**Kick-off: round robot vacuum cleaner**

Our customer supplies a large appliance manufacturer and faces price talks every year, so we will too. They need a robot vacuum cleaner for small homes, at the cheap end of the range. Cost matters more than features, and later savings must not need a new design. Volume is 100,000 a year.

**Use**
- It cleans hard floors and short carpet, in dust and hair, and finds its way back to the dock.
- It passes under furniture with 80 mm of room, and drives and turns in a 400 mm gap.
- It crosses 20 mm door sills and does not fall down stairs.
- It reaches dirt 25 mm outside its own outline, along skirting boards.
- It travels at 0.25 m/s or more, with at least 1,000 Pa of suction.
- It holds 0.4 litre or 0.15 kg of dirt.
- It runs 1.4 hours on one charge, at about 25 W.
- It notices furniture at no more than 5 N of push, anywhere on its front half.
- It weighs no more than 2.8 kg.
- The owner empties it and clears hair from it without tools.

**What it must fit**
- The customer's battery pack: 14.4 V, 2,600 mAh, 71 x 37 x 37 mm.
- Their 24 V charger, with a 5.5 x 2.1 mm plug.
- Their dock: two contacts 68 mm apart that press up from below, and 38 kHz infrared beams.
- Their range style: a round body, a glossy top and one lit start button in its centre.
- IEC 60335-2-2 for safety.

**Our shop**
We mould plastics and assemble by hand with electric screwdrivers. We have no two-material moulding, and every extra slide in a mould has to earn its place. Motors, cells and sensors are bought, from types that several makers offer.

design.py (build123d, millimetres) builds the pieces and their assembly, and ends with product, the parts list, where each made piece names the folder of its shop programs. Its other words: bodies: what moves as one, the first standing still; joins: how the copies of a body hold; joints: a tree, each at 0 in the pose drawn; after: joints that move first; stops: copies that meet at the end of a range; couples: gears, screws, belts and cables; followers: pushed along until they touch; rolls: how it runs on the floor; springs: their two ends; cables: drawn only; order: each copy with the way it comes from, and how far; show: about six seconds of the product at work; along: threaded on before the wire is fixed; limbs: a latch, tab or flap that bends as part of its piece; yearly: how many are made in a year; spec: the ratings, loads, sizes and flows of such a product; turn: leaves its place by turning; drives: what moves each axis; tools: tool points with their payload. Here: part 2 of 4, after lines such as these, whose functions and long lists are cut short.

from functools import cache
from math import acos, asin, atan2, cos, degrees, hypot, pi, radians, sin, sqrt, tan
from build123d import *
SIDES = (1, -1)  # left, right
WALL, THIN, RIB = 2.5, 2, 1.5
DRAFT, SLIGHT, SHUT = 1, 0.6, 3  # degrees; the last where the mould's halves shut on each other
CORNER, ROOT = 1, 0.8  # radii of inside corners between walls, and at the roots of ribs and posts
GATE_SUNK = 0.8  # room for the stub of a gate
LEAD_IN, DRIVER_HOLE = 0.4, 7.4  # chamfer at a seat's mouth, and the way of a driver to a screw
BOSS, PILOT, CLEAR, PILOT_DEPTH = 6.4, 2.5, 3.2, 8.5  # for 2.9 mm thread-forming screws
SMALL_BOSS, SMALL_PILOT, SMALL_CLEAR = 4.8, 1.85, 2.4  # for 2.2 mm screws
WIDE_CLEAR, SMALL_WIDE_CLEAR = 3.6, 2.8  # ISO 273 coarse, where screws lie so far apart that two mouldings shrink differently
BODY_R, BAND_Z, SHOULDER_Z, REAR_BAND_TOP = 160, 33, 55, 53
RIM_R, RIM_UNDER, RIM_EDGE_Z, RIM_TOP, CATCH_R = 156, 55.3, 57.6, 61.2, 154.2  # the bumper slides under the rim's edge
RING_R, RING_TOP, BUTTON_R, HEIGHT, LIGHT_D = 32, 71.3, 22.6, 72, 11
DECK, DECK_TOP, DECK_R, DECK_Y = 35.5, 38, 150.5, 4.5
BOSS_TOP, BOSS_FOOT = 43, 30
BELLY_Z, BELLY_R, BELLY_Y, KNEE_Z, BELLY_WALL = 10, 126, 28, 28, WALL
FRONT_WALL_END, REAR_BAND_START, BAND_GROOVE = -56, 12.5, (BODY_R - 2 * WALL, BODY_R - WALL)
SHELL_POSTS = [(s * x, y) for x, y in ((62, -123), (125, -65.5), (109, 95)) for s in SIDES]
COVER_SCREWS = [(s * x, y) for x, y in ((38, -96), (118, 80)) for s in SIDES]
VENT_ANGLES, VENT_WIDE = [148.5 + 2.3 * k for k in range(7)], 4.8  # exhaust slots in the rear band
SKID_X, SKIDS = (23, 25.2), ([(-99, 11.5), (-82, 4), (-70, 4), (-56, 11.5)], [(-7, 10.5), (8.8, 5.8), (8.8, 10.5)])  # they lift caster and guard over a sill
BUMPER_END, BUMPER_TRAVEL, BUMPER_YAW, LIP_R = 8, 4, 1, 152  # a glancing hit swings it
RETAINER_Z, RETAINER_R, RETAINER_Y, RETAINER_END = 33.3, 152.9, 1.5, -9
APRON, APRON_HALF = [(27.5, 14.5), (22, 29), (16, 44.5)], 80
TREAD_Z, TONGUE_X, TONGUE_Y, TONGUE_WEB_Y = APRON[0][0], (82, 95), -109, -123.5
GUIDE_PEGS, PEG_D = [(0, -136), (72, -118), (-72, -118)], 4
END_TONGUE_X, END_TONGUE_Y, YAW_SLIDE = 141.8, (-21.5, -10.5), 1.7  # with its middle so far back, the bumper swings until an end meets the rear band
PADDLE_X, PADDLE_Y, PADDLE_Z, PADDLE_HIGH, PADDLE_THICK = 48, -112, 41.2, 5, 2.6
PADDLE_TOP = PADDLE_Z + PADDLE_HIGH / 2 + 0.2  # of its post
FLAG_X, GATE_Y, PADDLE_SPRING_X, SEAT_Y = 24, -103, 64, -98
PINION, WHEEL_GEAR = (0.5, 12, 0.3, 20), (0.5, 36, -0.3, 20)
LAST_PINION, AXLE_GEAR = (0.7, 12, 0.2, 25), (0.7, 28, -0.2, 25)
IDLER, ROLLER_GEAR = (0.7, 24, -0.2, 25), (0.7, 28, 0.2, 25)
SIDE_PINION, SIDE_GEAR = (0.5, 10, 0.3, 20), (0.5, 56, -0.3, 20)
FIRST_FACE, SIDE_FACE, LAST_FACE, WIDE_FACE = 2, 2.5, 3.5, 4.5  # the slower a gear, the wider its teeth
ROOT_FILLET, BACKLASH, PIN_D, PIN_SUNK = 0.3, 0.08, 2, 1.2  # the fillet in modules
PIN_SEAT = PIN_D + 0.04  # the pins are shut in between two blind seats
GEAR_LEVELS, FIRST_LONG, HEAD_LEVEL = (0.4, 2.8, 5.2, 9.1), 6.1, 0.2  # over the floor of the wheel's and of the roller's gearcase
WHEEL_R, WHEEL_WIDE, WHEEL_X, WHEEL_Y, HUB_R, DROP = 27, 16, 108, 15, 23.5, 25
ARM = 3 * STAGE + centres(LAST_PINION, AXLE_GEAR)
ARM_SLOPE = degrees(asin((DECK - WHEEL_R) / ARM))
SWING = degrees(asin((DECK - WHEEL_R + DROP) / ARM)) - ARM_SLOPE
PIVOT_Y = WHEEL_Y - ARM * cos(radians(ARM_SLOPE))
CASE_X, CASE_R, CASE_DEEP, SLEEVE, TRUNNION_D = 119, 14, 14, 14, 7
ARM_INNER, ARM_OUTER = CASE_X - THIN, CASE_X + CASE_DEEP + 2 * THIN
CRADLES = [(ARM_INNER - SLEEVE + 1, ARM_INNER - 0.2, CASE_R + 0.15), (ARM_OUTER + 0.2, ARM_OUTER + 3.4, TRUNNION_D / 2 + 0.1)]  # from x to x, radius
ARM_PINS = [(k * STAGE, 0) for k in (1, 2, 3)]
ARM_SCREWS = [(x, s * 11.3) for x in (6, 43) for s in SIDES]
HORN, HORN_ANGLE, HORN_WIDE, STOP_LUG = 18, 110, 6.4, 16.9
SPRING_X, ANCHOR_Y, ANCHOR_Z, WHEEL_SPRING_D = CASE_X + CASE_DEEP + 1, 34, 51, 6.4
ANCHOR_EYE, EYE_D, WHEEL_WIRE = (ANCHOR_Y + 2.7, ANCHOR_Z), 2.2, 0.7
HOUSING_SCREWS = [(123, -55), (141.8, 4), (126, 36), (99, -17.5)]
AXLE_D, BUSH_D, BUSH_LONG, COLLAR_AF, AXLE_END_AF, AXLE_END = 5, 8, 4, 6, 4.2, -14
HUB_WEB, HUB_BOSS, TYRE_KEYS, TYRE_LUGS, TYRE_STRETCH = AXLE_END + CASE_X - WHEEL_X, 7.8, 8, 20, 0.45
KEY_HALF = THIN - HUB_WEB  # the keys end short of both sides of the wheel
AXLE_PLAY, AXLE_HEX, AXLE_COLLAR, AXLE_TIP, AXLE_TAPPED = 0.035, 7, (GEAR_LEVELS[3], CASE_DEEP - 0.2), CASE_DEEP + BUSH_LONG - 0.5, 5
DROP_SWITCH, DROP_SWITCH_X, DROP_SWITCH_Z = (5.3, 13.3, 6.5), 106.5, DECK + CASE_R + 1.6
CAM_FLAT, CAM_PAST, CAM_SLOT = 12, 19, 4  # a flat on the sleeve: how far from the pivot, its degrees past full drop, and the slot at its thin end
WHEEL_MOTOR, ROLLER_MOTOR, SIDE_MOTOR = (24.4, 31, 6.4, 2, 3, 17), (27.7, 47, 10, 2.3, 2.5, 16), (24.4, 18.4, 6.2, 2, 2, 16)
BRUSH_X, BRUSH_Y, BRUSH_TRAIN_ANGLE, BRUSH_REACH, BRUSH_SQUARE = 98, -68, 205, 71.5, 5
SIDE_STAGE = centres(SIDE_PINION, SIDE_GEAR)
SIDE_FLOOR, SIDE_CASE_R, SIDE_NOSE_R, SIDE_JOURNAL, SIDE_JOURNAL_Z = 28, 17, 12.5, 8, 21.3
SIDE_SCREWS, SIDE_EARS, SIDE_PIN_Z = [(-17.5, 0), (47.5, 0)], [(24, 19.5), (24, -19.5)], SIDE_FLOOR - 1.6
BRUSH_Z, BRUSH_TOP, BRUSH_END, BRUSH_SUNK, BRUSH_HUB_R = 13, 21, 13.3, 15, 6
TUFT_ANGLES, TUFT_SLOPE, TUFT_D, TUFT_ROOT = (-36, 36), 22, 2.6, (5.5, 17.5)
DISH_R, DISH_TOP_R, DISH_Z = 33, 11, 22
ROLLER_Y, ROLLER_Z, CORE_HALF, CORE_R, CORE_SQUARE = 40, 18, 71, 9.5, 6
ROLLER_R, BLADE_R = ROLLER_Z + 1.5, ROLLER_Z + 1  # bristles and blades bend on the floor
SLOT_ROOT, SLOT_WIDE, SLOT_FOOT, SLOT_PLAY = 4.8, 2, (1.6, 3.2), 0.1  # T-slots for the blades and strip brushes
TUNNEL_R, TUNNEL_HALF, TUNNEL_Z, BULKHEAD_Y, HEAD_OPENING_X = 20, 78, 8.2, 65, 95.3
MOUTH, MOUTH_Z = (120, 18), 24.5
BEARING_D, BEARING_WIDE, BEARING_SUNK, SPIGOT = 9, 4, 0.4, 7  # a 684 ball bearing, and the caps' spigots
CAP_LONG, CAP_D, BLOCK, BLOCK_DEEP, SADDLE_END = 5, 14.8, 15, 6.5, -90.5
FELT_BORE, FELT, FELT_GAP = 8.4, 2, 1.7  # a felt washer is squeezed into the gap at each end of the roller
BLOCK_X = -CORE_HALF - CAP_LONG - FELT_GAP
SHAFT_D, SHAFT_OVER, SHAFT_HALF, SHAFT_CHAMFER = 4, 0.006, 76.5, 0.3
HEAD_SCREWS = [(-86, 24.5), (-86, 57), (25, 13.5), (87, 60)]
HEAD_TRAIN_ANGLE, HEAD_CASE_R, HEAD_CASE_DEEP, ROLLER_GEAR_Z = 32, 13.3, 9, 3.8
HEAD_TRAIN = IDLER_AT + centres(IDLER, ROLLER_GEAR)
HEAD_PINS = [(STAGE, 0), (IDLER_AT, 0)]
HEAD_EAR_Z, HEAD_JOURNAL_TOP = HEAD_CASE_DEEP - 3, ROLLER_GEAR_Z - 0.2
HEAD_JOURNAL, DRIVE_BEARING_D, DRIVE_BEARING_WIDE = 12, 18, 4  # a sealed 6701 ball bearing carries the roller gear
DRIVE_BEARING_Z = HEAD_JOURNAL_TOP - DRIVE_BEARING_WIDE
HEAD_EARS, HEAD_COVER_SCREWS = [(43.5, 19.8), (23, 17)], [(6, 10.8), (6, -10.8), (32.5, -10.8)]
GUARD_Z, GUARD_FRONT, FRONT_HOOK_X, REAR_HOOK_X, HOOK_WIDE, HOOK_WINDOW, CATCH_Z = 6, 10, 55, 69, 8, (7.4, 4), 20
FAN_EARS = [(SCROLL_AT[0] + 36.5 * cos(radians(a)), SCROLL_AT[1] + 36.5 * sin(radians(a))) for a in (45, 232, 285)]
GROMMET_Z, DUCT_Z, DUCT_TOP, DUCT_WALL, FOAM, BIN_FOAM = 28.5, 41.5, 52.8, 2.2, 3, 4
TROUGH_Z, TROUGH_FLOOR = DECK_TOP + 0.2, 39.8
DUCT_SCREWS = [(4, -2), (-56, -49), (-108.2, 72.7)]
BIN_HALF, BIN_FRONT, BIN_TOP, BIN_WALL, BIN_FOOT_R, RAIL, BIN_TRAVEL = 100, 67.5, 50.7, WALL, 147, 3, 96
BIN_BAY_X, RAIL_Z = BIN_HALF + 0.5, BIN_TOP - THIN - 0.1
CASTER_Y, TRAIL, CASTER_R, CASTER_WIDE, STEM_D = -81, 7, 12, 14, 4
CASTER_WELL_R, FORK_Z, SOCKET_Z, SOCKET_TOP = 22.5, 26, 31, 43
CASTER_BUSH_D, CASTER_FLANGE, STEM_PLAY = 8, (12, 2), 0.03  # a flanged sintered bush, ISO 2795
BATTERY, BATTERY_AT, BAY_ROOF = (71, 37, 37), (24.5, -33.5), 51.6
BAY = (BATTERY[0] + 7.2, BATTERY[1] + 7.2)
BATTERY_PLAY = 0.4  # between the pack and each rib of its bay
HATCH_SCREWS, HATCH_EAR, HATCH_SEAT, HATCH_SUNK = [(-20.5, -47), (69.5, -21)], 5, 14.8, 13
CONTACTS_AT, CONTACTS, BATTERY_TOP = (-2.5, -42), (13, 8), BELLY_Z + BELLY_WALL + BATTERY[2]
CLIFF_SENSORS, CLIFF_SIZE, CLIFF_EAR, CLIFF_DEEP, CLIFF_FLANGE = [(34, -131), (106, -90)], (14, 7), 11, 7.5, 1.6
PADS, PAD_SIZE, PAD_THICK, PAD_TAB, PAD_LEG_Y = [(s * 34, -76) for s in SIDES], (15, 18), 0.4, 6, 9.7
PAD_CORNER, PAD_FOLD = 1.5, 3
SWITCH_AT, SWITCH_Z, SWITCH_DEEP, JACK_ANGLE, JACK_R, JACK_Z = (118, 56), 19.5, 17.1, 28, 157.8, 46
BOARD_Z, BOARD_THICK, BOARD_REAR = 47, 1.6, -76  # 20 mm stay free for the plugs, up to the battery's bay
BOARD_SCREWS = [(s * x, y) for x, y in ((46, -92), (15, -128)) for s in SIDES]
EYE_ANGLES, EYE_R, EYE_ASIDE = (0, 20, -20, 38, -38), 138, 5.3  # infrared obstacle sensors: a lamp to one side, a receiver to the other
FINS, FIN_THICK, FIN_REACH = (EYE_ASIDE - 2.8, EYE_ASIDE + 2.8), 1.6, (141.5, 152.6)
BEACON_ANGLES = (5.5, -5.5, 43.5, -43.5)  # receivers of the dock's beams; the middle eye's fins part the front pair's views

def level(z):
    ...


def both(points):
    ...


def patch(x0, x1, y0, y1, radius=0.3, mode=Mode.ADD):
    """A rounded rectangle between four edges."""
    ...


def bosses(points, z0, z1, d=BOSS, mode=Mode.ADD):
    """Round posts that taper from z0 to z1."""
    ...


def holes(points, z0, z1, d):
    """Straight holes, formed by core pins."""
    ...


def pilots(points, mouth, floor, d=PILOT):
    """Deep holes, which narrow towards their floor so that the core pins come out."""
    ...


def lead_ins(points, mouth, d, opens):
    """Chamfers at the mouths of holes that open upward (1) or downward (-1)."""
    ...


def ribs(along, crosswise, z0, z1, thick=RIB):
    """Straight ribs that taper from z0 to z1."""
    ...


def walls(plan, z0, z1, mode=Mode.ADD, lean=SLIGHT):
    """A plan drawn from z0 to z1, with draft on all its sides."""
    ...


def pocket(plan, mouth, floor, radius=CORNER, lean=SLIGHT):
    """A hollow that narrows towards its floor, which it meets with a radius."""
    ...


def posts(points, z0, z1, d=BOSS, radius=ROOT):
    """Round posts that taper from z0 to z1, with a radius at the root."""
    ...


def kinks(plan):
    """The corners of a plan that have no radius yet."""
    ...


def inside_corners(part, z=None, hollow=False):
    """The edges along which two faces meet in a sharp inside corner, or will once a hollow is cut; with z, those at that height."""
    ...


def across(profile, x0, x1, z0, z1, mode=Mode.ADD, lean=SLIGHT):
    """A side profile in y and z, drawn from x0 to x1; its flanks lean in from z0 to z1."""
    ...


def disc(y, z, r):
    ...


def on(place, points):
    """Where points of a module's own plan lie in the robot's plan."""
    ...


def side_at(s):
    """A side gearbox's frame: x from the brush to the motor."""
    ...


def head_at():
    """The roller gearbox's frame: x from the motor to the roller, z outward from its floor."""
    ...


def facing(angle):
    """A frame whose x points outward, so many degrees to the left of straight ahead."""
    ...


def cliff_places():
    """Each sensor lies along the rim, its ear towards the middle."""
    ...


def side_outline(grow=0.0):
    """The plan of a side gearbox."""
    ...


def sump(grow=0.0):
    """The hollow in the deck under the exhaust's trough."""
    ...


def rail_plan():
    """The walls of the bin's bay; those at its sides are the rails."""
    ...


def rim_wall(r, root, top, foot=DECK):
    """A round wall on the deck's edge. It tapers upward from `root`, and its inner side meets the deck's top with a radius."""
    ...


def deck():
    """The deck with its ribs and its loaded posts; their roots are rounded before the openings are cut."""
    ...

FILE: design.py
def make_chassis():
    wall_top, paddle_posts = RIM_UNDER + 0.4, both([(PADDLE_X, PADDLE_Y)])
    side_ears = [point for s in SIDES for point in on(side_at(s), SIDE_EARS)]
    cliff_ears = [point for place in cliff_places() for point in on(place, [(CLIFF_EAR, 0)])]
    with BuildPart() as chassis:
        # Rear band, with the exhaust vent and the charging socket's seat
        with BuildSketch(mode=Mode.PRIVATE) as ends:
            for s in SIDES:
                patch(s * BIN_BAY_X, s * 2 * BODY_R, REAR_BAND_START, BODY_R, 1)
        walls(ends.sketch_local, DECK, REAR_BAND_TOP)
        extrude(ends.sketch_local.moved(Pos(0, 0, DECK)), DECK - BAND_Z, dir=(0, 0, -1))
        add(rim_wall(BODY_R, DECK, REAR_BAND_TOP, BAND_Z), mode=Mode.INTERSECT)
        with BuildSketch(level(REAR_BAND_TOP)):
            with Locations(*[Rot(0, 0, angle) * Pos(BODY_R - 1, 0) for angle in VENT_ANGLES]):
                RectangleRounded(6, VENT_WIDE, 0.3)
        extrude(amount=TROUGH_FLOOR + 0.1 - REAR_BAND_TOP, taper=DRAFT, mode=Mode.SUBTRACT)
        with BuildSketch(level(DECK)):
            with Locations(Rot(0, 0, JACK_ANGLE)):
                patch(JACK_R - THIN - 1, JACK_R + 1, -9.5, 9.5)
        extrude(amount=REAR_BAND_TOP - DECK, taper=SLIGHT)
        with BuildSketch(level(REAR_BAND_TOP)):
            with Locations(Rot(0, 0, JACK_ANGLE)):
                patch(JACK_R, BODY_R + 2, -6.5, 6.5)
                patch(JACK_R - THIN - 2, JACK_R - THIN, -11, 11)
        extrude(amount=JACK_Z - 6.6 - REAR_BAND_TOP, mode=Mode.SUBTRACT)
        with BuildSketch(Plane.YZ.rotated((0, 0, JACK_ANGLE)).offset(BODY_R - 5)):
            with Locations((0, JACK_Z)):
                Circle(4.1)
                Polygon((-4.1, 0), (4.1, 0), (4.3, 10), (-4.3, 10), align=None)
        extrude(amount=10, mode=Mode.SUBTRACT)
        with BuildSketch(level(RAIL_Z)):
            patch(-BIN_BAY_X - RAIL, BIN_BAY_X + RAIL, BULKHEAD_Y, BODY_R)
        extrude(amount=10, taper=-DRAFT, mode=Mode.SUBTRACT)
        add(deck())
        with BuildSketch(Plane.XZ):  # a groove thins the deck where it meets the band, which would sink there
            patch(*BAND_GROOVE, BAND_Z, DECK + ROOT + 0.1, ROOT)
        revolve(axis=Axis.Z, revolution_arc=180, mode=Mode.SUBTRACT)
        with BuildSketch(mode=Mode.PRIVATE) as rails:  # they overhang the deck's edge
            add(rail_plan())
            Circle(BODY_R - 1, mode=Mode.INTERSECT)
        walls(rails.sketch_local, DECK, RAIL_Z)
        # Front wall, notched for the paddles and the infrared sensors
        with BuildPart():
            with Locations((0, DECK_Y)):
                add(rim_wall(DECK_R, DECK_TOP, wall_top))
            with BuildSketch(level(DECK_TOP)):
                patch(-BODY_R, BODY_R, -BODY_R, FRONT_WALL_END)
                for s in SIDES:
                    with Locations(facing(s * max(EYE_ANGLES))):
                        patch(EYE_R - 5, BODY_R, -s * FINS[1], -s * 26, mode=Mode.SUBTRACT)
            extrude(amount=wall_top - DECK_TOP, taper=SLIGHT, mode=Mode.INTERSECT)
        for angles, half in ((EYE_ANGLES, FINS[1]), (BEACON_ANGLES, 7)):
            with BuildSketch(level(wall_top)):
                with Locations(*map(facing, angles)):
                    patch(EYE_R, BODY_R, -half, half)
            extrude(amount=BOARD_Z - wall_top, taper=DRAFT, mode=Mode.SUBTRACT)
        with BuildSketch(level(DECK)):  # each lamp and each receiver looks out between two fins, which hide the bumper's own reflection
            with Locations(*[facing(angle) * Pos(FIN_REACH[0], s * y) for angle in EYE_ANGLES for y in FINS for s in SIDES]):
                Rectangle(FIN_REACH[1] - FIN_REACH[0], FIN_THICK, align=(Align.MIN, Align.CENTER))
        extrude(amount=SHOULDER_Z - THIN - 0.3 - DECK, taper=SLIGHT)
        # Battery bay, open below
        with BuildSketch(mode=Mode.PRIVATE) as bay:
            with Locations(BATTERY_AT):
                RectangleRounded(BATTERY[0] + 2.8, BATTERY[1] + 2.8, 2)
        pocket(bay.sketch_local, BELLY_Z, BAY_ROOF)
        (x, y), long, wide = BATTERY_AT, BATTERY[0] / 2 + BATTERY_PLAY, BATTERY[1] / 2 + BATTERY_PLAY  # ribs that centre the pack
        ribs([(x + k * 26, y + s * wide, y + s * (wide + 2)) for k in SIDES for s in SIDES],
             [(y + k * 9, x + s * long, x + s * (long + 2)) for k in SIDES for s in SIDES], BAY_ROOF + 0.5, 24)
        with BuildSketch(level(BAY_ROOF)):
            with Locations(CONTACTS_AT):
                RectangleRounded(CONTACTS[0] + 0.2, CONTACTS[1] + 0.2, 0.3)
        extrude(amount=THIN, mode=Mode.SUBTRACT)
        # Caster socket
        holes([(0, CASTER_Y)], SOCKET_Z, SOCKET_TOP, CASTER_BUSH_D - 0.06)
        lead_ins([(0, CASTER_Y)], SOCKET_Z + CASTER_FLANGE[1], CASTER_BUSH_D, -1)
        # Cradles of the wheel arms: one for the sleeve, one for the trunnion
        for s in SIDES:
            for x0, x1, r in CRADLES:
                with BuildSketch(mode=Mode.PRIVATE) as cradle:
                    with Locations((PIVOT_Y, DECK)):
                        Circle(r + THIN)
                        Circle(r, mode=Mode.SUBTRACT)
                across(cradle.sketch_local, *sorted((s * x0, s * x1)), DECK, DECK - r - WALL, lean=SHUT)
        # Short bosses, pegs and seats, and the holes for the screws
        bosses(FAN_EARS, DECK, GROMMET_Z, SMALL_BOSS)
        bosses(cliff_ears + DUCT_SCREWS, DECK, BOSS_FOOT, BOSS - 0.4)
        bosses(BOARD_SCREWS, DECK_TOP, BOARD_Z)
        bosses(DUCT_SCREWS, DECK_TOP, DUCT_Z)
        bosses(COVER_SCREWS + side_ears, DECK_TOP, BOSS_TOP, BOSS - 0.4)
        bosses(GUIDE_PEGS, DECK, TREAD_Z + THIN + 0.2)
        bosses(GUIDE_PEGS, TREAD_Z + THIN + 0.2, TREAD_Z - 0.3, PEG_D)
        pilots(GUIDE_PEGS, DECK_TOP, TREAD_Z + 2 * THIN, 2.8)
        for points, z in ((HEAD_SCREWS, TUNNEL_Z + THIN), (HATCH_SCREWS, HATCH_SEAT)):
            pilots(points, z, z + PILOT_DEPTH)
            bosses(points, DECK_TOP, z + PILOT_DEPTH + 1.5, 3.6, Mode.SUBTRACT)
        pilots(FAN_EARS, GROMMET_Z, DECK + 1, SMALL_PILOT)
        bosses(paddle_posts, DECK_TOP, PADDLE_Z - PADDLE_HIGH / 2 - 0.1, 7.5)
        bosses(paddle_posts, DECK_TOP, PADDLE_TOP, SMALL_BOSS)
        with BuildSketch(level(DECK_TOP)):  # seats of the paddles' springs
            for s in SIDES:
                patch(s * PADDLE_SPRING_X - 4.2, s * PADDLE_SPRING_X + 4.2, SEAT_Y - 4, SEAT_Y + 1.8)
                patch(s * PADDLE_SPRING_X - 2.7, s * PADDLE_SPRING_X + 2.7, SEAT_Y - 5, SEAT_Y, mode=Mode.SUBTRACT)
        extrude(amount=6.5, taper=SLIGHT)
        pilots(BOARD_SCREWS, BOARD_Z, BOARD_Z - PILOT_DEPTH - 1)
        for points, z in ((DUCT_SCREWS, DUCT_Z), (cliff_ears, DECK_TOP), (COVER_SCREWS + side_ears, BOSS_TOP)):  # through holes: pins from both halves meet
            pilots(points, z, DECK)
        pilots(DUCT_SCREWS + cliff_ears, BOSS_FOOT, DECK)
        pilots(paddle_posts, PADDLE_TOP, DECK + 1.5, SMALL_PILOT)
        holes(SHELL_POSTS, DECK, DECK_TOP, WIDE_CLEAR)
        holes(both(HOUSING_SCREWS), DECK, DECK_TOP, CLEAR)
        with BuildSketch(level(DECK)):  # relief over the stub of the bottom cover's gate
            patch(DECK_R - 3, DECK_R + 1, DECK_Y - 5.5, DECK_Y + 5.5, 1)
        extrude(amount=GATE_SUNK, mode=Mode.SUBTRACT)
        add(sump(), mode=Mode.SUBTRACT)
    return chassis.part


@cache
def belly(skin=0.0):
    """The bottom cover's outer form, or what lies that far inside it."""
    with BuildPart() as form:
        for z, r, y in ((BELLY_Z + skin, BELLY_R - 0.55 * skin, BELLY_Y - 0.4 * skin), (KNEE_Z + 0.75 * skin, DECK_R - 0.15 - skin, DECK_Y), (DECK + skin, DECK_R - skin, DECK_Y)):
            with BuildSketch(level(z)):
                with Locations((0, y)):
                    Circle(r)
        loft(ruled=True)
        if skin == BELLY_WALL:
            fillet(form.edges().filter_by(Plane.XY).sort_by(Axis.Z)[1], WALL)
        with Locations(*[(s * BRUSH_X, BRUSH_Y, BELLY_Z - 1 + skin) for s in SIDES]):  # dishes of the side brushes
            Cone(DISH_R + 2 + skin / 4, DISH_TOP_R + skin / 4, DISH_Z - BELLY_Z + 1, align=(Align.CENTER, Align.CENTER, Align.MIN), mode=Mode.SUBTRACT)
        bosses(COVER_SCREWS, BELLY_Z - 1, DECK - BELLY_WALL + skin, 7.5 + 1.6 * skin, Mode.SUBTRACT)
        with BuildSketch(level(BELLY_Z - 1)):  # recess of the master switch
            with Locations(SWITCH_AT):
                RectangleRounded(23 + 1.6 * skin, 17 + 1.6 * skin, 1 + skin)
        extrude(amount=SWITCH_Z - BELLY_Z + 1 + 0.8 * skin, taper=DRAFT, mode=Mode.SUBTRACT)
        with BuildSketch(level(BELLY_Z - 1)):  # the bin's bay
            patch(-BIN_HALF - 0.8 - skin, BIN_HALF + 0.8 + skin, BULKHEAD_Y - 0.3 - skin, 2 * BODY_R, 1 + skin)
        extrude(amount=DECK, taper=SLIGHT, mode=Mode.SUBTRACT)
    return form.part


def hatch_outline(grow=0.0):
    with BuildSketch() as plan:
        with Locations(BATTERY_AT):
            RectangleRounded(BAY[0] - 0.4 + 2 * grow, BAY[1] - 0.4 + 2 * grow, 4 + grow)
        for x, y in HATCH_SCREWS:
            SlotCenterPoint(((x + BATTERY_AT[0]) / 2, y), (x, y), 2 * (HATCH_EAR + grow))
    return plan.sketch


def tongue_notches():
    """The bumper's tongues slide in these notches of the bottom cover's rim."""
    with BuildPart() as notches:
        with BuildSketch(level(RETAINER_Z - 0.1)):
            patch(-TONGUE_X[1] - 1.2, TONGUE_X[1] + 1.2, -BODY_R, TONGUE_Y + BUMPER_TRAVEL + 1.2)
            patch(-BODY_R, BODY_R, END_TONGUE_Y[0] - 2, END_TONGUE_Y[1] + BUMPER_TRAVEL + 1.2)
        extrude(amount=WALL, taper=-SHUT)
    return notches.part


def apron_room():
    """What the apron and its travel take from the bottom cover's nose; the edge behind it is bevelled, so that sills slide under."""
    (foot, setback), low = APRON[-1], BELLY_Z - 1
    with BuildPart() as room:
        with BuildSketch(level(low)):
            patch(-APRON_HALF - 2.2, APRON_HALF + 2.2, -BODY_R, BRUSH_Y, 2)
        extrude(amount=DECK - low, taper=SHUT)
        with Locations((0, setback + THIN + BUMPER_TRAVEL + 0.7)):
            add(turned((0, low), (BODY_R - foot + low, low), (BODY_R, foot), (BODY_R + (DECK - foot) * tan(radians(SHUT)), DECK), (0, DECK)), mode=Mode.SUBTRACT)
    return room.part


def make_bottom_cover():
    with BuildPart() as cover:
        add(belly())
        for points in SKIDS:
            with BuildSketch(mode=Mode.PRIVATE) as skid:
                Polygon(*points, align=None)
            for s in SIDES:
                across(skid.sketch_local, *sorted(s * x for x in SKID_X), BELLY_Z + 2, 0)
        add(belly(BELLY_WALL), mode=Mode.SUBTRACT)
        with BuildSketch(level(BELLY_Z - 1)):  # openings for the caster, a driver to the shell's screws, the wheels and the cliff sensors
            for places, r in (([(0, CASTER_Y)], CASTER_WELL_R), (SHELL_POSTS[2:], DRIVER_HOLE / 2)):
                with Locations(*places):
                    Circle(r)
            for s in SIDES:
                patch(s * 98.5, s * (ARM_INNER + 1), -26.5, 41, 2)
                Polygon(*[(s * x, y) for x, y in ((114, -50.8), (136, -50.8), (138.8, -42), (139.8, 10), (139.8, 31), (114, 31))][::s], align=None)
            with Locations(*cliff_places()[1::2]):
                RectangleRounded(CLIFF_SIZE[0] + 1, CLIFF_SIZE[1] + 1, 2)
        extrude(amount=KNEE_Z + 3 - BELLY_Z, taper=SLIGHT, mode=Mode.SUBTRACT)
        with BuildSketch(level(BELLY_Z - 1)):
            patch(SADDLE_END - 3, HEAD_OPENING_X + 0.2, GUARD_FRONT - 0.8, BODY_R, 2)
        extrude(amount=DECK, taper=SLIGHT, mode=Mode.SUBTRACT)
        with BuildSketch(level(BELLY_Z - 1)):
            add(hatch_outline(0.25))
            with Locations(HATCH_SCREWS[1]):  # room for the stub of the hatch's gate
                patch(0, HATCH_EAR + GATE_SUNK, -1.8, 1.8, 0.5)
            for x, y in PADS:
                for s in SIDES:
                    patch(x - PAD_TAB / 2 - 0.2, x + PAD_TAB / 2 + 0.2, y + s * (PAD_LEG_Y - 0.3), y + s * (PAD_LEG_Y + 1))
        extrude(amount=BELLY_WALL + 2, mode=Mode.SUBTRACT)
        with BuildSketch(level(SWITCH_Z - 1)):  # panel cut-out of a KCD1 rocker switch
            with Locations(SWITCH_AT):
                Rectangle(19.1, 12.8)
        extrude(amount=4, mode=Mode.SUBTRACT)
        add(tongue_notches(), mode=Mode.SUBTRACT)
        add(apron_room(), mode=Mode.SUBTRACT)
        holes(both([(BRUSH_X, BRUSH_Y)]), DISH_Z - 1, DISH_Z + 3, 14)
        holes(COVER_SCREWS, DECK - 3, DECK, CLEAR)
    return cover.part


def make_hatch():
    with BuildPart() as hatch:
        extrude(hatch_outline().moved(Pos(0, 0, BELLY_Z)), BELLY_WALL)
        bosses(HATCH_SCREWS, BELLY_Z + BELLY_WALL, HATCH_SEAT, 9.6)
        bosses(HATCH_SCREWS, BELLY_Z, HATCH_SUNK, 6.4, Mode.SUBTRACT)
        holes(HATCH_SCREWS, BELLY_Z, HATCH_SEAT, CLEAR)
    return hatch.part


def make_charge_pad(folded=True):
    """Its tabs pass through the bottom cover and are folded down inside."""
    bend, fold = PAD_THICK * 1.5, PAD_FOLD
    low, high, leg = -PAD_THICK / 2, BELLY_WALL + PAD_THICK / 2, PAD_LEG_Y + PAD_THICK / 2
    tip = [(leg, high), (leg - fold, high)] if folded else [(leg, high + fold - (2 - pi / 2) * bend)]
    with BuildPart() as pad:
        with BuildSketch(Plane.YZ):
            with BuildLine() as line:
                FilletPolyline(*[(-y, z) for y, z in tip[::-1]], (-leg, low), (leg, low), *tip, radius=bend)
            trace(line.wire(), PAD_THICK)
        extrude(amount=PAD_TAB / 2, both=True)
        with BuildSketch():
            RectangleRounded(*PAD_SIZE, PAD_CORNER)
        extrude(amount=-PAD_THICK)
    return pad.part


# ---- Gears


@cache
def teeth(gear, gap_first=False):
    """An involute gear's outline, with a tooth on +x, or a gap."""
    module, count, shift, pressure_angle = gear
    angle, pitch = radians(pressure_angle), module * count / 2
    base, root, tip = pitch * cos(angle), pitch - (1.25 - shift) * module, pitch + (0.95 + shift) * module
    thick = (module * (pi / 2 + 2 * shift * tan(angle)) - BACKLASH / 2) / (2 * pitch) + tan(angle) - angle

    def flank(r, s):
        roll = acos(min(base / r, 1))
        half = thick - tan(roll) + roll
        return r * cos(half), s * r * sin(half)

    start = base if base > root + ROOT_FILLET * module else root - 0.02
    x, y = flank(start, 1)
    foot = y * (1 - module / start)  # radial under the base circle
    with BuildSketch() as tooth:
        with BuildLine():
            for s in SIDES:
                ThreePointArc(*[flank(r, s) for r in (start, (start + 2 * tip) / 3, tip)])
            Line(flank(tip, 1), flank(tip, -1))
            Polyline((x, y), (x - module, foot), (x - module, -foot), (x, -y))
        make_face()
    with BuildSketch() as outline:
        Circle(root)
        with PolarLocations(0, count):
            add(tooth.sketch)
        fillet(outline.vertices().filter_by(lambda v: abs(hypot(v.X, v.Y) - root) < 0.001), ROOT_FILLET * module)
    return outline.sketch.rotate(Axis.Z, 180 / count * gap_first)


def compound_gear(wheel, pinion, face, long):
    with BuildPart() as gear:
        extrude(teeth(wheel, True), face)
        extrude(teeth(pinion).moved(Pos(0, 0, face)), long - face)
        holes([(0, 0)], 0, long, PIN_D + 0.1)
    return gear.part


def make_first_gear():
    return compound_gear(WHEEL_GEAR, PINION, FIRST_FACE, FIRST_LONG)


def make_last_gear():
    return compound_gear(WHEEL_GEAR, LAST_PINION, LAST_FACE, CASE_DEEP - GEAR_LEVELS[2] - 0.15)


def make_side_gear():
    return compound_gear(SIDE_GEAR, SIDE_PINION, SIDE_FACE, DECK - SIDE_FLOOR - 1)


def make_axle_gear():
    with BuildPart() as gear:
        with BuildSketch():
            add(teeth(AXLE_GEAR, True))
            RegularPolygon(COLLAR_AF / 2 + 0.01, 6, major_radius=False, mode=Mode.SUBTRACT)
        extrude(amount=WIDE_FACE)
        with BuildSketch(level(WIDE_FACE)):
            Circle(7.2)
            Circle(5, mode=Mode.SUBTRACT)
        extrude(amount=-2.5, taper=DRAFT, mode=Mode.SUBTRACT)
    return gear.part


def make_idler():
    with BuildPart() as gear:
        extrude(teeth(IDLER, True), WIDE_FACE)
        with BuildSketch(level(WIDE_FACE)):
            Circle(5.6)
            Circle(2.8, mode=Mode.SUBTRACT)
        extrude(amount=-2.5, taper=DRAFT, mode=Mode.SUBTRACT)
        holes([(0, 0)], 0, WIDE_FACE, PIN_D + 0.1)
    return gear.part


def make_roller_gear():
    """Its hub is the roller's drive socket, a 6 mm square."""
    low, top = ROLLER_GEAR_Z, HEAD_CASE_DEEP - 0.3
    with BuildPart() as gear:
        extrude(teeth(ROLLER_GEAR).moved(Pos(0, 0, low)), top - low)
        with BuildSketch(level(low)):
            Circle(HEAD_JOURNAL / 2 + 0.02)
        extrude(amount=-low - 2 * THIN)
        chamfer(gear.faces().sort_by(Axis.Z)[0].edges(), LEAD_IN)
        bosses([(0, 0)], low, HEAD_JOURNAL_TOP, HEAD_JOURNAL + 1.6)  # a shoulder for the bearing's inner ring
        bosses([(0, 0)], top, top + THIN, 3.9)
        with BuildSketch(level(top)):
            Circle(8)
            Circle(4, mode=Mode.SUBTRACT)
        extrude(amount=-2.7, taper=DRAFT, mode=Mode.SUBTRACT)
        with BuildSketch(level(-2 * THIN)):
            RectangleRounded(CORE_SQUARE + 0.25, CORE_SQUARE + 0.25, 0.5)
        extrude(amount=top + 2 * THIN - 3.5, taper=SLIGHT, mode=Mode.SUBTRACT)
    return gear.part


def make_brush_gear():
    """Gear and spindle in one; the spindle ends in a split 5 mm square, onto which the brush snaps."""
    low, crest = SIDE_FLOOR + 0.3, BRUSH_SQUARE / 2 + 0.18
    with BuildPart() as gear:
        extrude(teeth(SIDE_GEAR, True).moved(Pos(0, 0, low)), 3)
        with BuildSketch(level(low)):
            Circle(SIDE_JOURNAL / 2)
        extrude(amount=BRUSH_TOP - low)
        with BuildSketch(level(BRUSH_TOP)):
            RectangleRounded(BRUSH_SQUARE, BRUSH_SQUARE, 0.5)
        extrude(amount=BRUSH_END - BRUSH_TOP, taper=SLIGHT)
        with BuildSketch(Plane.XZ):  # both flanks of the barbs are ramps, so that a firm pull takes the brush off
            half = [(crest - 0.3, BRUSH_END + 0.4), (crest, BRUSH_SUNK - 0.5), (crest, BRUSH_SUNK - 0.35), (crest - 0.35, BRUSH_SUNK)]
            Polygon(*half, *[(-x, z) for x, z in half[::-1]], align=None)
        extrude(amount=1.5, both=True)
        with BuildSketch(Plane.XZ):  # the slit lets the barbs give way
            patch(-1, 1, BRUSH_END - 2, BRUSH_TOP - 0.5, 0.9)
        extrude(amount=BRUSH_SQUARE, both=True, mode=Mode.SUBTRACT)
        holes([(0, 0)], BRUSH_TOP + 3, low + 3, 3.8)
    return gear.part


# ---- Wheel modules


def gear_pins(points, floor_tops, deep=0):
    """Posts on a gearcase's floor that carry the gears' pins and set the gears' heights."""
    for point, top in zip(points, floor_tops):
        bosses([point], 0, top, 4.4)
    holes(points, -PIN_SUNK, deep, PIN_SEAT)


def make_gearcase():
    _, _, boss, _, screw, spacing = WHEEL_MOTOR
    with BuildPart() as case:
        with BuildSketch(level(-THIN)):
            SlotCenterPoint((ARM / 2, 0), (ARM, 0), 2 * CASE_R)
        extrude(amount=CASE_DEEP + THIN, taper=DRAFT)
        with BuildSketch(mode=Mode.PRIVATE) as room:
            SlotCenterPoint((ARM / 2, 0), (ARM, 0), 2 * (CASE_R - THIN))
            with Locations(*ARM_SCREWS):
                Circle(SMALL_BOSS / 2 - 0.2, mode=Mode.SUBTRACT)
            fillet(kinks(room.sketch_local), CORNER + 0.1)
        pocket(room.sketch, CASE_DEEP, 0, ROOT)
        holes(face_screws(WHEEL_MOTOR), 0, CORNER, 2 * screw - 0.2)  # spot faces for the heads
        with BuildSketch(level(-THIN)):  # the sleeve round the motor is the pivot; the drop switch's plunger runs down a flat on it
            Circle(CASE_R - 0.02)
            Circle(WHEEL_MOTOR[0] / 2 + 0.05, mode=Mode.SUBTRACT)
        extrude(amount=-SLEEVE, taper=SLIGHT)
        fillet(inside_corners(case.part, -THIN).sort_by(SortBy.LENGTH)[0], 0.6)  # under the rounded edge of the motor's can
        with BuildSketch(level(-THIN - SLEEVE)):
            for s in SIDES:
                with Locations(Rot(0, 0, s * (90 + ARM_SLOPE + SWING + CAM_PAST))):
                    notch = (11, 0), (11, -CAM_SLOT), (CAM_FLAT, -CAM_SLOT), (CAM_FLAT, -CASE_R), (CASE_R + 1, -CASE_R), (CASE_R + 1, 0)
                    Polygon(*[(x, s * y) for x, y in notch][::s], align=None)
        extrude(amount=6.5, taper=SLIGHT, mode=Mode.SUBTRACT)
        posts([(ARM, 0)], -THIN, -THIN - BUSH_LONG, BUSH_D + 4)
        posts([(ARM, 0)], 0, GEAR_LEVELS[3] - 0.1, 8.6)
        holes([(ARM, 0)], -THIN - BUSH_LONG, -THIN, BUSH_D - 0.06)
        lead_ins([(ARM, 0)], -THIN - BUSH_LONG, BUSH_D, -1)
        pilots([(ARM, 0)], CASE_DEEP, -THIN, AXLE_D + 0.7)
        gear_pins(ARM_PINS, [z - 0.1 for z in GEAR_LEVELS], CASE_DEEP)
        holes([(0, 0)], -THIN, 0, boss + 0.05)
        holes([(0, s * spacing / 2) for s in SIDES], -THIN, 0, screw + 0.2)
        pilots(ARM_SCREWS, CASE_DEEP, CASE_DEEP - 8, SMALL_PILOT)
    return case.part


def make_left_gearcase_cover():
    outer = CASE_DEEP + THIN
    eye = Vector(HORN, 0).rotate(Axis.Z, HORN_ANGLE)
    with BuildPart() as cover:
        with BuildSketch(level(CASE_DEEP)):
            SlotCenterPoint((ARM / 2, 0), (ARM, 0), 2 * CASE_R)
            SlotCenterPoint(eye / 2, eye, HORN_WIDE)
            with Locations(Rot(0, 0, 180 + ARM_SLOPE + SWING)):  # this lug meets the deck at full drop
                Polygon((0, 0), (STOP_LUG, 0), (STOP_LUG - 1, 4), (10, 9), align=None)
            with Locations(eye):
                Circle(EYE_D / 2, mode=Mode.SUBTRACT)
        extrude(amount=THIN)
        bosses([(0, 0)], outer, outer + THIN, TRUNNION_D + 3.5)
        with BuildSketch(level(outer + THIN)):
            Circle(TRUNNION_D / 2)
        extrude(amount=3)
        bosses([(0, 0)], CASE_DEEP, outer + 3, 3.8, Mode.SUBTRACT)
        bosses([(ARM, 0)], outer, CASE_DEEP + BUSH_LONG + 1.4, BUSH_D + 3.6)
        holes([(ARM, 0)], CASE_DEEP, CASE_DEEP + BUSH_LONG, BUSH_D - 0.06)
        lead_ins([(ARM, 0)], CASE_DEEP, BUSH_D, -1)
        for pin, mouth in zip(ARM_PINS, [z + FIRST_LONG + 0.2 for z in GEAR_LEVELS[:2]] + [CASE_DEEP]):
            if mouth < CASE_DEEP:
                bosses([pin], CASE_DEEP, mouth, 4.6)
                pilots([pin], mouth, CASE_DEEP, PIN_SEAT + 0.3)
            lead_ins([pin], mouth, PIN_D, -1)
        bosses(ARM_PINS, outer, outer + 1.9, 5)
        holes(ARM_PINS, CASE_DEEP, CASE_DEEP + 3, PIN_SEAT)
        holes(ARM_SCREWS, CASE_DEEP, outer, SMALL_CLEAR)
    return cover.part


def make_right_gearcase_cover():
    with BuildPart() as cover:
        add(make_left_gearcase_cover())
        mirror(about=Plane.XZ, mode=Mode.REPLACE)
    return cover.part


def make_axle():
    with BuildPart() as axle:
        with BuildSketch(level(AXLE_END)):
            RegularPolygon(AXLE_END_AF / 2, 6, major_radius=False)
        extrude(amount=AXLE_HEX)
        with BuildSketch(level(AXLE_END + AXLE_HEX)):
            Circle(AXLE_D / 2 - AXLE_PLAY)
        extrude(amount=AXLE_TIP - AXLE_END - AXLE_HEX)
        chamfer(axle.edges().group_by(Axis.Z)[-1], 0.3)
        with BuildSketch(level(AXLE_COLLAR[0])):
            RegularPolygon(COLLAR_AF / 2, 6, major_radius=False)
        extrude(amount=AXLE_COLLAR[1] - AXLE_COLLAR[0])
        holes([(0, 0)], AXLE_END, AXLE_END + AXLE_TAPPED, 2.5)
        holes([(0, 0)], AXLE_END, AXLE_END + AXLE_TAPPED + 1.5, 2.05)
    return axle.part

def make_hub():
    """Dished towards the gearcase; z = 0 is the wheel's middle."""
    half, web = WHEEL_WIDE / 2, HUB_WEB
    with BuildPart() as hub:
        with BuildSketch(level(web - THIN)) as rim:
            Circle(HUB_R)
        extrude(amount=half - web + THIN, taper=SLIGHT)
        extrude(rim.sketch, -half - web + THIN)
        with BuildSketch(level(-KEY_HALF)):
            with PolarLocations(HUB_R, TYRE_KEYS):  # keys that drive the tyre and hold it sideways
                RectangleRounded(2, 3, 0.5)
        extrude(amount=2 * KEY_HALF, taper=SLIGHT)
        pocket(disc(0, 0, HUB_R - WALL), half, web)
        pocket(disc(0, 0, HUB_R - WALL), -half, web - THIN)
        posts([(0, 0)], web, web + HUB_BOSS, 9)
        with BuildSketch(level(web)):
            with PolarLocations(HUB_R / 2 + 0.5, 6):
                RectangleRounded(HUB_R - 4, 1.5, 0.3)
        extrude(amount=6, taper=SLIGHT)
        with BuildSketch(level(web)):
            RegularPolygon(AXLE_END_AF / 2 + 0.02, 6, major_radius=False)
        extrude(amount=AXLE_HEX, mode=Mode.SUBTRACT)
        holes([(0, 0)], web + AXLE_HEX, half, AXLE_D + 0.1)
        lead_ins([(0, 0)], web + HUB_BOSS, AXLE_D + 0.1, 1)
        holes([(0, 0)], -half, web, 2.7)
    return hub.part


def make_tyre():
    # It is stretched 2 % onto its hub, but drawn with its free bore
    half = WHEEL_WIDE / 2
    with BuildPart() as tyre:
        for s in SIDES:  # two rows of lugs, half a pitch apart
            with BuildSketch():
                Circle(WHEEL_R)
                with PolarLocations(WHEEL_R, TYRE_LUGS, 90 * (1 + s) / TYRE_LUGS):
                    RectangleRounded(2.8, 3.2, 0.6, mode=Mode.SUBTRACT)
            extrude(amount=s * half)
        with BuildSketch():
            Circle(HUB_R - TYRE_STRETCH)
        extrude(amount=half, both=True, mode=Mode.SUBTRACT)
        with BuildSketch():  # blind pockets for the hub's keys; the tyre is stripped off its core
            with PolarLocations(HUB_R - 0.1, TYRE_KEYS):
                RectangleRounded(1.9, 2.9, 0.5)
        extrude(amount=KEY_HALF, both=True, mode=Mode.SUBTRACT)
    return tyre.part


def arm_profile(grow):
    """A wheel arm at its top stop, seen from the side."""
    with BuildSketch() as profile:
        SlotCenterPoint(((PIVOT_Y + WHEEL_Y) / 2, (DECK + WHEEL_R) / 2), (WHEEL_Y, WHEEL_R), 2 * (CASE_R + grow))
        with Locations((PIVOT_Y, DECK)):
            Circle(CASE_R + grow + 0.18)
    return profile.sketch


def wheel_room(grow=0.0):
    """What the left wheel housing covers: wheel, gearcase and sleeve."""
    with BuildPart() as room:
        across(disc(WHEEL_Y, WHEEL_R, WHEEL_R + 1.2 + grow * 0.9), 98.8 - grow, ARM_INNER + 0.3 + grow, DECK_TOP, HEIGHT)
        if not grow:
            fillet(room.edges().filter_by(GeomType.ELLIPSE), CORNER)
        across(arm_profile(0.02 + grow), ARM_INNER - 0.3 - grow, ARM_OUTER + 0.3 + grow, DECK_TOP, HEIGHT)
        if not grow:
            fillet(room.faces().sort_by(Axis.X)[-1].edges().filter_by(lambda edge: edge.center().Z > DECK_TOP + 1), CORNER)
        across(disc(PIVOT_Y, DECK, CASE_R + 0.2 + grow), ARM_INNER - SLEEVE - 1, ARM_INNER + 1, DECK_TOP, HEIGHT)
    return room.part


def spring_slot():
    """The room that the horn and the spring take out of the left wheel housing."""
    with BuildPart() as slot:
        with BuildSketch(level(DECK_TOP + 4)):
            patch(SPRING_X - 4, ARM_OUTER + 0.2, PIVOT_Y - 10, -2, 1)
        extrude(amount=15, taper=-SHUT)
    return slot.part


def make_left_wheel_housing():
    inner = ARM_INNER - SLEEVE - 1
    with BuildPart() as housing:
        add(wheel_room(THIN))
        with BuildSketch(level(DECK_TOP)):
            Circle(BODY_R)
        extrude(amount=THIN)
        fillet(inside_corners(housing.part), ROOT)
        with BuildSketch(level(DECK_TOP)):  # the flange's outline
            Polygon((inner, -54), (136.5, -54), (140, -50.5), (141, -30), (141, 44), (96.4, 44), (96.4, -18), (inner, -18), align=None)
            with Locations(*HOUSING_SCREWS):
                Circle(BOSS / 2 + 0.4)
        extrude(amount=HEIGHT - DECK_TOP, mode=Mode.INTERSECT)
        bosses(HOUSING_SCREWS, DECK_TOP + THIN, DECK_TOP + 9, BOSS - 0.4)
        with BuildSketch(mode=Mode.PRIVATE) as fin:  # the spring's anchor
            Polygon((ANCHOR_Y - 8, DECK_TOP + 1), (ANCHOR_Y + 8, DECK_TOP + 1), (ANCHOR_Y + 5.5, ANCHOR_Z + 3.5),
                    (ANCHOR_Y + 0.1, ANCHOR_Z + 3.5), (ANCHOR_Y, ANCHOR_Z - 4), align=None)
            with Locations(ANCHOR_EYE):
                Circle(EYE_D / 2, mode=Mode.SUBTRACT)
        across(fin.sketch_local, SPRING_X - 1.3, SPRING_X + 1.3, DECK_TOP + 1, HEIGHT)
        fillet(inside_corners(housing.part, DECK_TOP + THIN).filter_by_position(Axis.Y, ANCHOR_Y - 8, BODY_R), ROOT)
        with BuildSketch(level(DECK + 11)):  # pocket of the drop switch
            patch(DROP_SWITCH_X - 4.2, DROP_SWITCH_X + 4.2, PIVOT_Y - 8.3, PIVOT_Y + 8.3)
        extrude(amount=DROP_SWITCH_Z + 3 - DECK - 11, taper=SLIGHT)
        with BuildSketch(level(DROP_SWITCH_Z)):
            with Locations((DROP_SWITCH_X, PIVOT_Y)):
                Rectangle(DROP_SWITCH[0] + 0.2, DROP_SWITCH[1] + 0.2)
        extrude(amount=3, mode=Mode.SUBTRACT)
        add(wheel_room(), mode=Mode.SUBTRACT)
        across(disc(PIVOT_Y, DECK, CASE_R + 0.2), inner - 5, inner + 2, DECK_TOP, HEIGHT, Mode.SUBTRACT)
        across(disc(PIVOT_Y, DECK, TRUNNION_D / 2 + 0.1), ARM_OUTER - 1, ARM_OUTER + 6, DECK_TOP, HEIGHT, Mode.SUBTRACT)
        add(spring_slot(), mode=Mode.SUBTRACT)
        holes([(DROP_SWITCH_X, PIVOT_Y)], DECK + CASE_R - 1, DROP_SWITCH_Z, 3)
        pilots(HOUSING_SCREWS, DECK_TOP, DECK_TOP + 7.7)
    return housing.part


def make_right_wheel_housing():
    with BuildPart() as housing:
        add(make_left_wheel_housing())
        mirror(about=Plane.YZ, mode=Mode.REPLACE)
    return housing.part


# ---- Side brushes


def make_side_case():
    with BuildPart() as case:
        walls(side_outline(), DECK, SIDE_FLOOR - THIN, lean=DRAFT)
        fillet(case.edges().group_by(Axis.Z)[0], WALL)
        with BuildSketch(level(DECK)):
            SlotCenterPoint((SIDE_EARS[0][0], 0), SIDE_EARS[0], 7)
        extrude(amount=-THIN)
        bosses(SIDE_SCREWS, DECK, DECK - 6.5, SMALL_BOSS + 0.6)
        pocket(side_outline(-1.8), DECK, SIDE_FLOOR, lean=DRAFT)
        posts([(0, 0)], SIDE_FLOOR - THIN, SIDE_JOURNAL_Z, SIDE_JOURNAL + 4)
        bosses([(0, 0)], SIDE_FLOOR, SIDE_FLOOR + 0.2, SIDE_JOURNAL + 4)
        bosses([(SIDE_STAGE, 0)], SIDE_FLOOR, SIDE_FLOOR + 0.4, 3.8)
        bosses([(SIDE_STAGE, 0)], SIDE_FLOOR - THIN, SIDE_FLOOR - 3, 4.6)
        holes([(0, 0)], SIDE_JOURNAL_Z, DECK, SIDE_JOURNAL + 0.2)
        lead_ins([(0, 0)], SIDE_FLOOR + 0.2, SIDE_JOURNAL + 0.2, 1)
        holes([(SIDE_STAGE, 0)], SIDE_PIN_Z, DECK, PIN_SEAT)
        holes(SIDE_SCREWS, DECK - 5.4, DECK, SMALL_PILOT)
        holes(SIDE_EARS, DECK - THIN, DECK, CLEAR)
    return case.part


def make_side_cover():
    _, _, boss, _, screw, spacing = SIDE_MOTOR
    with BuildPart() as cover:
        with BuildSketch(level(DECK)):
            add(side_outline())
            with Locations(*SIDE_SCREWS):
                Circle(2.9)
        extrude(amount=THIN)
        bosses([(0, 0)], DECK, BRUSH_TOP + 3.2, 3.65)  # the brush gear's upper journal, which backs it while a brush is pushed on
        bosses([(SIDE_STAGE, 0)], DECK, DECK - 0.4, 5)
        holes([(SIDE_STAGE, 0)], DECK - 1, DECK + 1.1, PIN_SEAT)
        lead_ins([(SIDE_STAGE, 0)], DECK - 0.4, PIN_D, -1)
        holes([(2 * SIDE_STAGE, 0)], DECK, DECK + THIN, boss + 0.05)
        holes([(2 * SIDE_STAGE, s * spacing / 2) for s in SIDES], DECK, DECK + THIN, screw + 0.2)
        holes(SIDE_SCREWS, DECK, DECK + THIN, SMALL_CLEAR)
    return cover.part


def tuft_at(angle):
    """A tuft's frame on the brush hub: z along the tuft, from the floor of its hole."""
    return Rot(0, 0, angle) * Pos(TUFT_ROOT[0], 0, TUFT_ROOT[1]) * Rot(0, 90 + TUFT_SLOPE, 0)


def make_brush_hub(drilled=True):
    with BuildPart() as hub:
        with BuildSketch(level(BRUSH_Z)):
            Circle(BRUSH_HUB_R)
            with Locations(*[Rot(0, 0, angle) for angle in TUFT_ANGLES]):
                patch(3, 11.5, -2.2, 2.2, 0.8)
        extrude(amount=BRUSH_TOP - 0.1 - BRUSH_Z, taper=DRAFT)
        with BuildSketch(level(BRUSH_TOP)):
            RectangleRounded(BRUSH_SQUARE + 0.08, BRUSH_SQUARE + 0.08, 0.4)
        extrude(amount=BRUSH_SUNK - 0.5 - BRUSH_TOP, taper=SLIGHT, mode=Mode.SUBTRACT)
        bosses([(0, 0)], BRUSH_Z, BRUSH_SUNK, 7.6, Mode.SUBTRACT)  # the spindle's barbs catch on the floor of this recess
        if drilled:
            with BuildSketch(*[Plane(tuft_at(angle)) for angle in TUFT_ANGLES]):
                Circle(TUFT_D / 2)
            extrude(amount=10, mode=Mode.SUBTRACT)
    return hub.part


def make_tuft():
    """A bundle of nylon bristles that fans out and bends along the floor."""
    bound = 12
    to_tuft = tuft_at(0).inverse()
    with BuildPart() as tuft:
        Cylinder(TUFT_D / 2 + 0.045, bound, align=(Align.CENTER, Align.CENTER, Align.MIN))
        for spread, rise in ((-5, 0), (-2.5, 0.7), (0, 0), (2.5, 0.7), (5, 0)):
            start = Vector(0.5 - 1.5 * rise, spread * 0.16, bound - 1)
            with BuildLine() as bristle:
                TangentArc(start, (to_tuft * Pos(BRUSH_REACH - 0.5, spread, 0.65 + rise)).position, tangent=(0.12, 0, 1))
            with BuildSketch(Plane(start, z_dir=bristle.wire() % 0)):
                Circle(0.36)
            sweep(path=bristle.wire())
    return tuft.part


# ---- Cleaning head


def tunnel(grow=0.0):
    """The roller's tunnel, with the saddle of its bearing cap."""
    r, rear, half = TUNNEL_R + grow, BULKHEAD_Y - THIN + grow, BLOCK / 2 + 0.1 + grow
    lean = (ROLLER_Z + r - TUNNEL_Z) * tan(radians(SLIGHT))
    with BuildSketch() as profile:
        with BuildLine():
            crown = RadiusArc((ROLLER_Y - r, ROLLER_Z), (ROLLER_Y, ROLLER_Z + r), r)
            Polyline(crown @ 1, (rear - lean, ROLLER_Z + r), (rear, TUNNEL_Z), (ROLLER_Y - r - 0.15, TUNNEL_Z), crown @ 0)
        make_face()
        fillet(profile.vertices().group_by(Axis.Y)[-1].sort_by(Axis.X)[-1], 1 + grow / 2)
    with BuildPart() as form:
        across(profile.sketch, -TUNNEL_HALF - grow, TUNNEL_HALF + grow, TUNNEL_Z, HEIGHT)
        if not grow:
            fillet(form.edges().filter_by(lambda edge: abs(edge.center().X) > CORE_HALF and edge.center().Z > TUNNEL_Z + 1), ROOT)
        with BuildSketch(level(TUNNEL_Z)):
            patch(SADDLE_END - grow, -CORE_HALF, ROLLER_Y - half - 0.2, ROLLER_Y + half + 0.2, 1 + grow / 2)
        extrude(amount=ROLLER_Z + half - TUNNEL_Z, taper=SLIGHT)
        if not grow:
            fillet(form.edges().filter_by_position(Axis.Z, ROLLER_Z + half - 0.01, ROLLER_Z + half + 0.01).filter_by_position(Axis.X, SADDLE_END, -TUNNEL_HALF - 1), ROOT)
    return form.part


def make_roller_housing():
    face, wide, high = TUNNEL_HALF + THIN, HOOK_WINDOW[0] / 2, HOOK_WINDOW[1]
    ears = [tuple((head_at() * Pos(*point)).position)[1:] for point in HEAD_EARS]
    with BuildPart() as housing:
        add(tunnel(THIN))
        with BuildSketch(level(TUNNEL_Z)):
            Circle(BODY_R)
        extrude(amount=THIN)
        fillet(inside_corners(housing.part), ROOT)
        with BuildSketch(level(TUNNEL_Z)):  # of that flange, three ears are left
            patch(SADDLE_END - THIN, -TUNNEL_HALF, ROLLER_Y - TUNNEL_R - 1, BULKHEAD_Y - 1, 2)
            patch(HEAD_SCREWS[2][0] - 5, HEAD_SCREWS[2][0] + 5, GUARD_FRONT, ROLLER_Y, 2)
            patch(TUNNEL_HALF, HEAD_SCREWS[3][0] + 4, HEAD_SCREWS[3][1] - 4.5, BULKHEAD_Y - 1, 2)
        extrude(amount=HEIGHT, mode=Mode.INTERSECT)
        add(tunnel(THIN))
        with BuildSketch(mode=Mode.PRIVATE) as lug:
            Polygon(*[(ears[1][0] + y, ears[1][1] + z) for y, z in ((-7, -10), (9, -10), (2.5, 3.5), (-2.5, 3.5))], align=None)
        across(lug.sketch_local, TUNNEL_HALF - 0.7, face - 0.3, ears[1][1] - 10, HEIGHT)
        with BuildSketch(Plane.YZ.offset(face - 0.8)):  # bosses of the gearbox
            with Locations(*ears):
                Circle(BOSS / 2 - 0.2)
        extrude(amount=8.8, taper=SLIGHT)
        add(tunnel(), mode=Mode.SUBTRACT)
        with BuildSketch(Plane.YZ.offset(face + 8)):
            with Locations(*ears):
                Circle(PILOT / 2)
        extrude(amount=-PILOT_DEPTH, taper=SLIGHT, mode=Mode.SUBTRACT)
        with BuildSketch(Plane.YZ.offset(TUNNEL_HALF - 1)):  # seat of the gearbox's spigot
            with Locations((ROLLER_Y, ROLLER_Z)):
                Circle(8)
                Polygon((-8, 0), (-8.2, -12), (8.2, -12), (8, 0), align=None)
        extrude(amount=4, mode=Mode.SUBTRACT)
        with BuildSketch(Plane.XZ.offset(-BULKHEAD_Y - 1)):  # the mouth to the bin, and windows for the guard's hooks
            with Locations((0, MOUTH_Z)):
                RectangleRounded(*MOUTH, 3)
            for s in SIDES:
                patch(s * REAR_HOOK_X - wide, s * REAR_HOOK_X + wide, CATCH_Z, CATCH_Z + high)
        extrude(amount=4, mode=Mode.SUBTRACT)
        with BuildSketch(Plane.XZ.offset(TUNNEL_R + 3 - ROLLER_Y)):
            for s in SIDES:
                patch(s * FRONT_HOOK_X - wide, s * FRONT_HOOK_X + wide, CATCH_Z, CATCH_Z + high)
        extrude(amount=-5, mode=Mode.SUBTRACT)
        holes(HEAD_SCREWS, TUNNEL_Z, TUNNEL_Z + THIN, CLEAR)
    return housing.part


def make_head_case():
    _, _, boss, _, screw, spacing = ROLLER_MOTOR
    roller, felt_face = [(HEAD_TRAIN, 0)], -BLOCK_X - TUNNEL_HALF - 2 * THIN
    with BuildPart() as case:
        with BuildSketch(level(HEAD_EAR_Z)) as plan:
            SlotCenterPoint((HEAD_TRAIN / 2, 0), (HEAD_TRAIN, 0), 2 * HEAD_CASE_R)
        extrude(amount=HEAD_CASE_DEEP - HEAD_EAR_Z)
        extrude(plan.sketch, -HEAD_EAR_Z - THIN, taper=SLIGHT)
        with BuildSketch(level(HEAD_EAR_Z)):
            for x, y in HEAD_EARS:
                SlotCenterPoint((x, y - 4), (x, y), 7)
        extrude(amount=THIN)
        with BuildSketch(level(HEAD_CASE_DEEP)):
            SlotCenterPoint((HEAD_TRAIN / 2, 0), (HEAD_TRAIN, 0), 2 * (HEAD_CASE_R - 1.8))
            with Locations(*HEAD_COVER_SCREWS):
                Circle(SMALL_BOSS / 2 - 0.3, mode=Mode.SUBTRACT)
        extrude(amount=-HEAD_CASE_DEEP, taper=SLIGHT, mode=Mode.SUBTRACT)
        bosses(roller, -THIN, felt_face, 15.8)  # the felt rubs on this spigot's face
        bosses(roller, 0, HEAD_JOURNAL_TOP, DRIVE_BEARING_D + 2.6)
        holes(roller, DRIVE_BEARING_Z, HEAD_JOURNAL_TOP, DRIVE_BEARING_D - 0.09)  # seat of a 6701 bearing, tight over the mould's scatter
        holes(roller, DRIVE_BEARING_Z - 0.3, DRIVE_BEARING_Z, DRIVE_BEARING_D - 2)
        pilots(roller, DRIVE_BEARING_Z, felt_face, HEAD_JOURNAL + 0.6)
        lead_ins(roller, HEAD_JOURNAL_TOP, DRIVE_BEARING_D, 1)
        gear_pins(HEAD_PINS, [HEAD_LEVEL - 0.1, HEAD_CASE_DEEP - WIDE_FACE - 0.3], HEAD_CASE_DEEP)
        holes([(0, 0)], -THIN, 0, boss + 0.05)
        holes([(0, s * spacing / 2) for s in SIDES], -THIN, 0, screw + 0.2)
        pilots(HEAD_COVER_SCREWS, HEAD_CASE_DEEP, 1, SMALL_PILOT)
        holes(HEAD_EARS, 0, HEAD_CASE_DEEP, CLEAR)
    return case.part


def make_head_cover():
    with BuildPart() as cover:
        with BuildSketch(level(HEAD_CASE_DEEP)):
            SlotCenterPoint((HEAD_TRAIN / 2, 0), (HEAD_TRAIN, 0), 2 * HEAD_CASE_R)
        extrude(amount=THIN)
        # Blind seats of the pins and the roller gear; the gear's is deeper by the stub of its gate
        for points, d, deep in ((HEAD_PINS, PIN_SEAT, THIN - 0.1), ([(HEAD_TRAIN, 0)], 4.1, THIN - 0.3 + GATE_SUNK)):
            bosses(points, HEAD_CASE_DEEP + THIN, HEAD_CASE_DEEP + deep + 1.3, d + 3)
            holes(points, HEAD_CASE_DEEP, HEAD_CASE_DEEP + deep, d)
            lead_ins(points, HEAD_CASE_DEEP, d, -1)
        holes(HEAD_COVER_SCREWS, HEAD_CASE_DEEP, HEAD_CASE_DEEP + THIN, SMALL_CLEAR)
    return cover.part


def tee(play=0.0):
    """The outline of a slot in the roller's core, or of the foot that slides into it."""
    (deep, wide), neck = SLOT_FOOT, SLOT_WIDE / 2 - play
    half = [(SLOT_ROOT + play, wide / 2 - play), (SLOT_ROOT + deep - play, wide / 2 - play), (SLOT_ROOT + deep - play, neck), (CORE_R, neck)]
    return [(x, -y) for x, y in half] + half[::-1]


def core_section():
    """A square tube with four T-slots, for two bristle strips and two blades."""
    with BuildSketch() as section:
        Rectangle(2 * SLOT_ROOT, 2 * SLOT_ROOT)
        for angle in (0, 90):
            Rectangle(2 * CORE_R, SLOT_FOOT[1] + 2.6, rotation=angle)
        with PolarLocations(0, 4):
            Polygon(*tee(), align=None, mode=Mode.SUBTRACT)
        Rectangle(CORE_SQUARE, CORE_SQUARE, mode=Mode.SUBTRACT)
    return section.sketch


def make_roller_core():
    with BuildPart() as core:
        extrude(core_section(), CORE_HALF, both=True)
    return core.part


def blade_section():
    foot = tee(SLOT_PLAY)
    with BuildSketch() as section:
        Polygon(*foot[:4], (BLADE_R, -0.5), (BLADE_R, 0.5), *foot[4:], align=None)
    return section.sketch


def make_blade():
    with BuildPart() as blade:
        extrude(blade_section(), CORE_HALF, both=True)
    return blade.part


def make_bristle_strip():
    with BuildPart() as strip:
        with BuildSketch():
            Polygon(*tee(SLOT_PLAY), align=None)
        extrude(amount=CORE_HALF, both=True)
        with BuildSketch(Plane.YZ.offset(CORE_R)):
            with GridLocations(0, 4.6, 1, 30):
                Circle(0.8)
        extrude(amount=ROLLER_R - CORE_R, taper=-4)
    return strip.part


def make_idle_cap(square=False):
    """z = 0 is the end of the roller's core, which the square spigot enters."""
    shoulder = CAP_LONG + (FELT if square else FELT_GAP)
    with BuildPart() as cap:
        bosses([(0, 0)], 0, CAP_LONG, CAP_D)
        with BuildSketch(level(CAP_LONG)):  # a groove that traps hair
            Circle(CAP_D / 2 - 1.6)
            Circle(4.4, mode=Mode.SUBTRACT)
        extrude(amount=THIN - CAP_LONG, taper=DRAFT, mode=Mode.SUBTRACT)
        with BuildSketch():
            RectangleRounded(CORE_SQUARE + 0.08, CORE_SQUARE + 0.08, 0.5)
        extrude(amount=-SPIGOT, taper=SLIGHT)
        bosses([(0, 0)], CAP_LONG, shoulder, FELT_BORE + 0.25)
        with BuildSketch(level(shoulder)):
            if square:  # it enters the roller gear's socket
                RectangleRounded(CORE_SQUARE, CORE_SQUARE, 0.5)
            else:  # it bears on the bearing's inner ring
                Circle(2.8)
        extrude(amount=5 if square else BEARING_SUNK, taper=SLIGHT)
        holes([(0, 0)], -SPIGOT, 0.3 if square else shoulder + BEARING_SUNK, SHAFT_D - 0.08)
        lead_ins([(0, 0)], -SPIGOT, SHAFT_D - 0.2, -1)
        if square:
            pilots([(0, 0)], CAP_LONG + 7, THIN, 3.2)
    return cap.part


def make_drive_cap():
    return make_idle_cap(square=True)


def make_roller_shaft():
    with BuildPart() as shaft:
        with BuildSketch():
            Circle((SHAFT_D + SHAFT_OVER) / 2)  # k5, for the 684 bearing
        extrude(amount=SHAFT_HALF, both=True)
        chamfer(shaft.edges().filter_by(GeomType.CIRCLE), SHAFT_CHAMFER)
    return shaft.part


def make_bearing_cap():
    with BuildPart() as cap:
        with BuildSketch():
            RectangleRounded(BLOCK, BLOCK, 4)
        extrude(amount=BLOCK_DEEP, taper=SLIGHT)
        holes([(0, 0)], 0, BEARING_SUNK + BEARING_WIDE, BEARING_D - 0.06)  # seat of a 684 bearing
        holes([(0, 0)], 0, 5.2, 7.2)
        lead_ins([(0, 0)], 0, BEARING_D, -1)
    return cap.part


def make_felt_washer():
    with BuildPart() as washer:
        with BuildSketch():
            Circle(CAP_D / 2 - 0.1)
            Circle(FELT_BORE / 2, mode=Mode.SUBTRACT)
        extrude(amount=FELT)
    return washer.part


def hook_places():
    """The guard's hooks: each stands on its origin, its barb towards +y."""
    return [(s * x, y) for x, y in ((FRONT_HOOK_X, ROLLER_Y - TUNNEL_R - THIN - 0.3), (REAR_HOOK_X, BULKHEAD_Y - THIN - 0.4)) for s in SIDES]
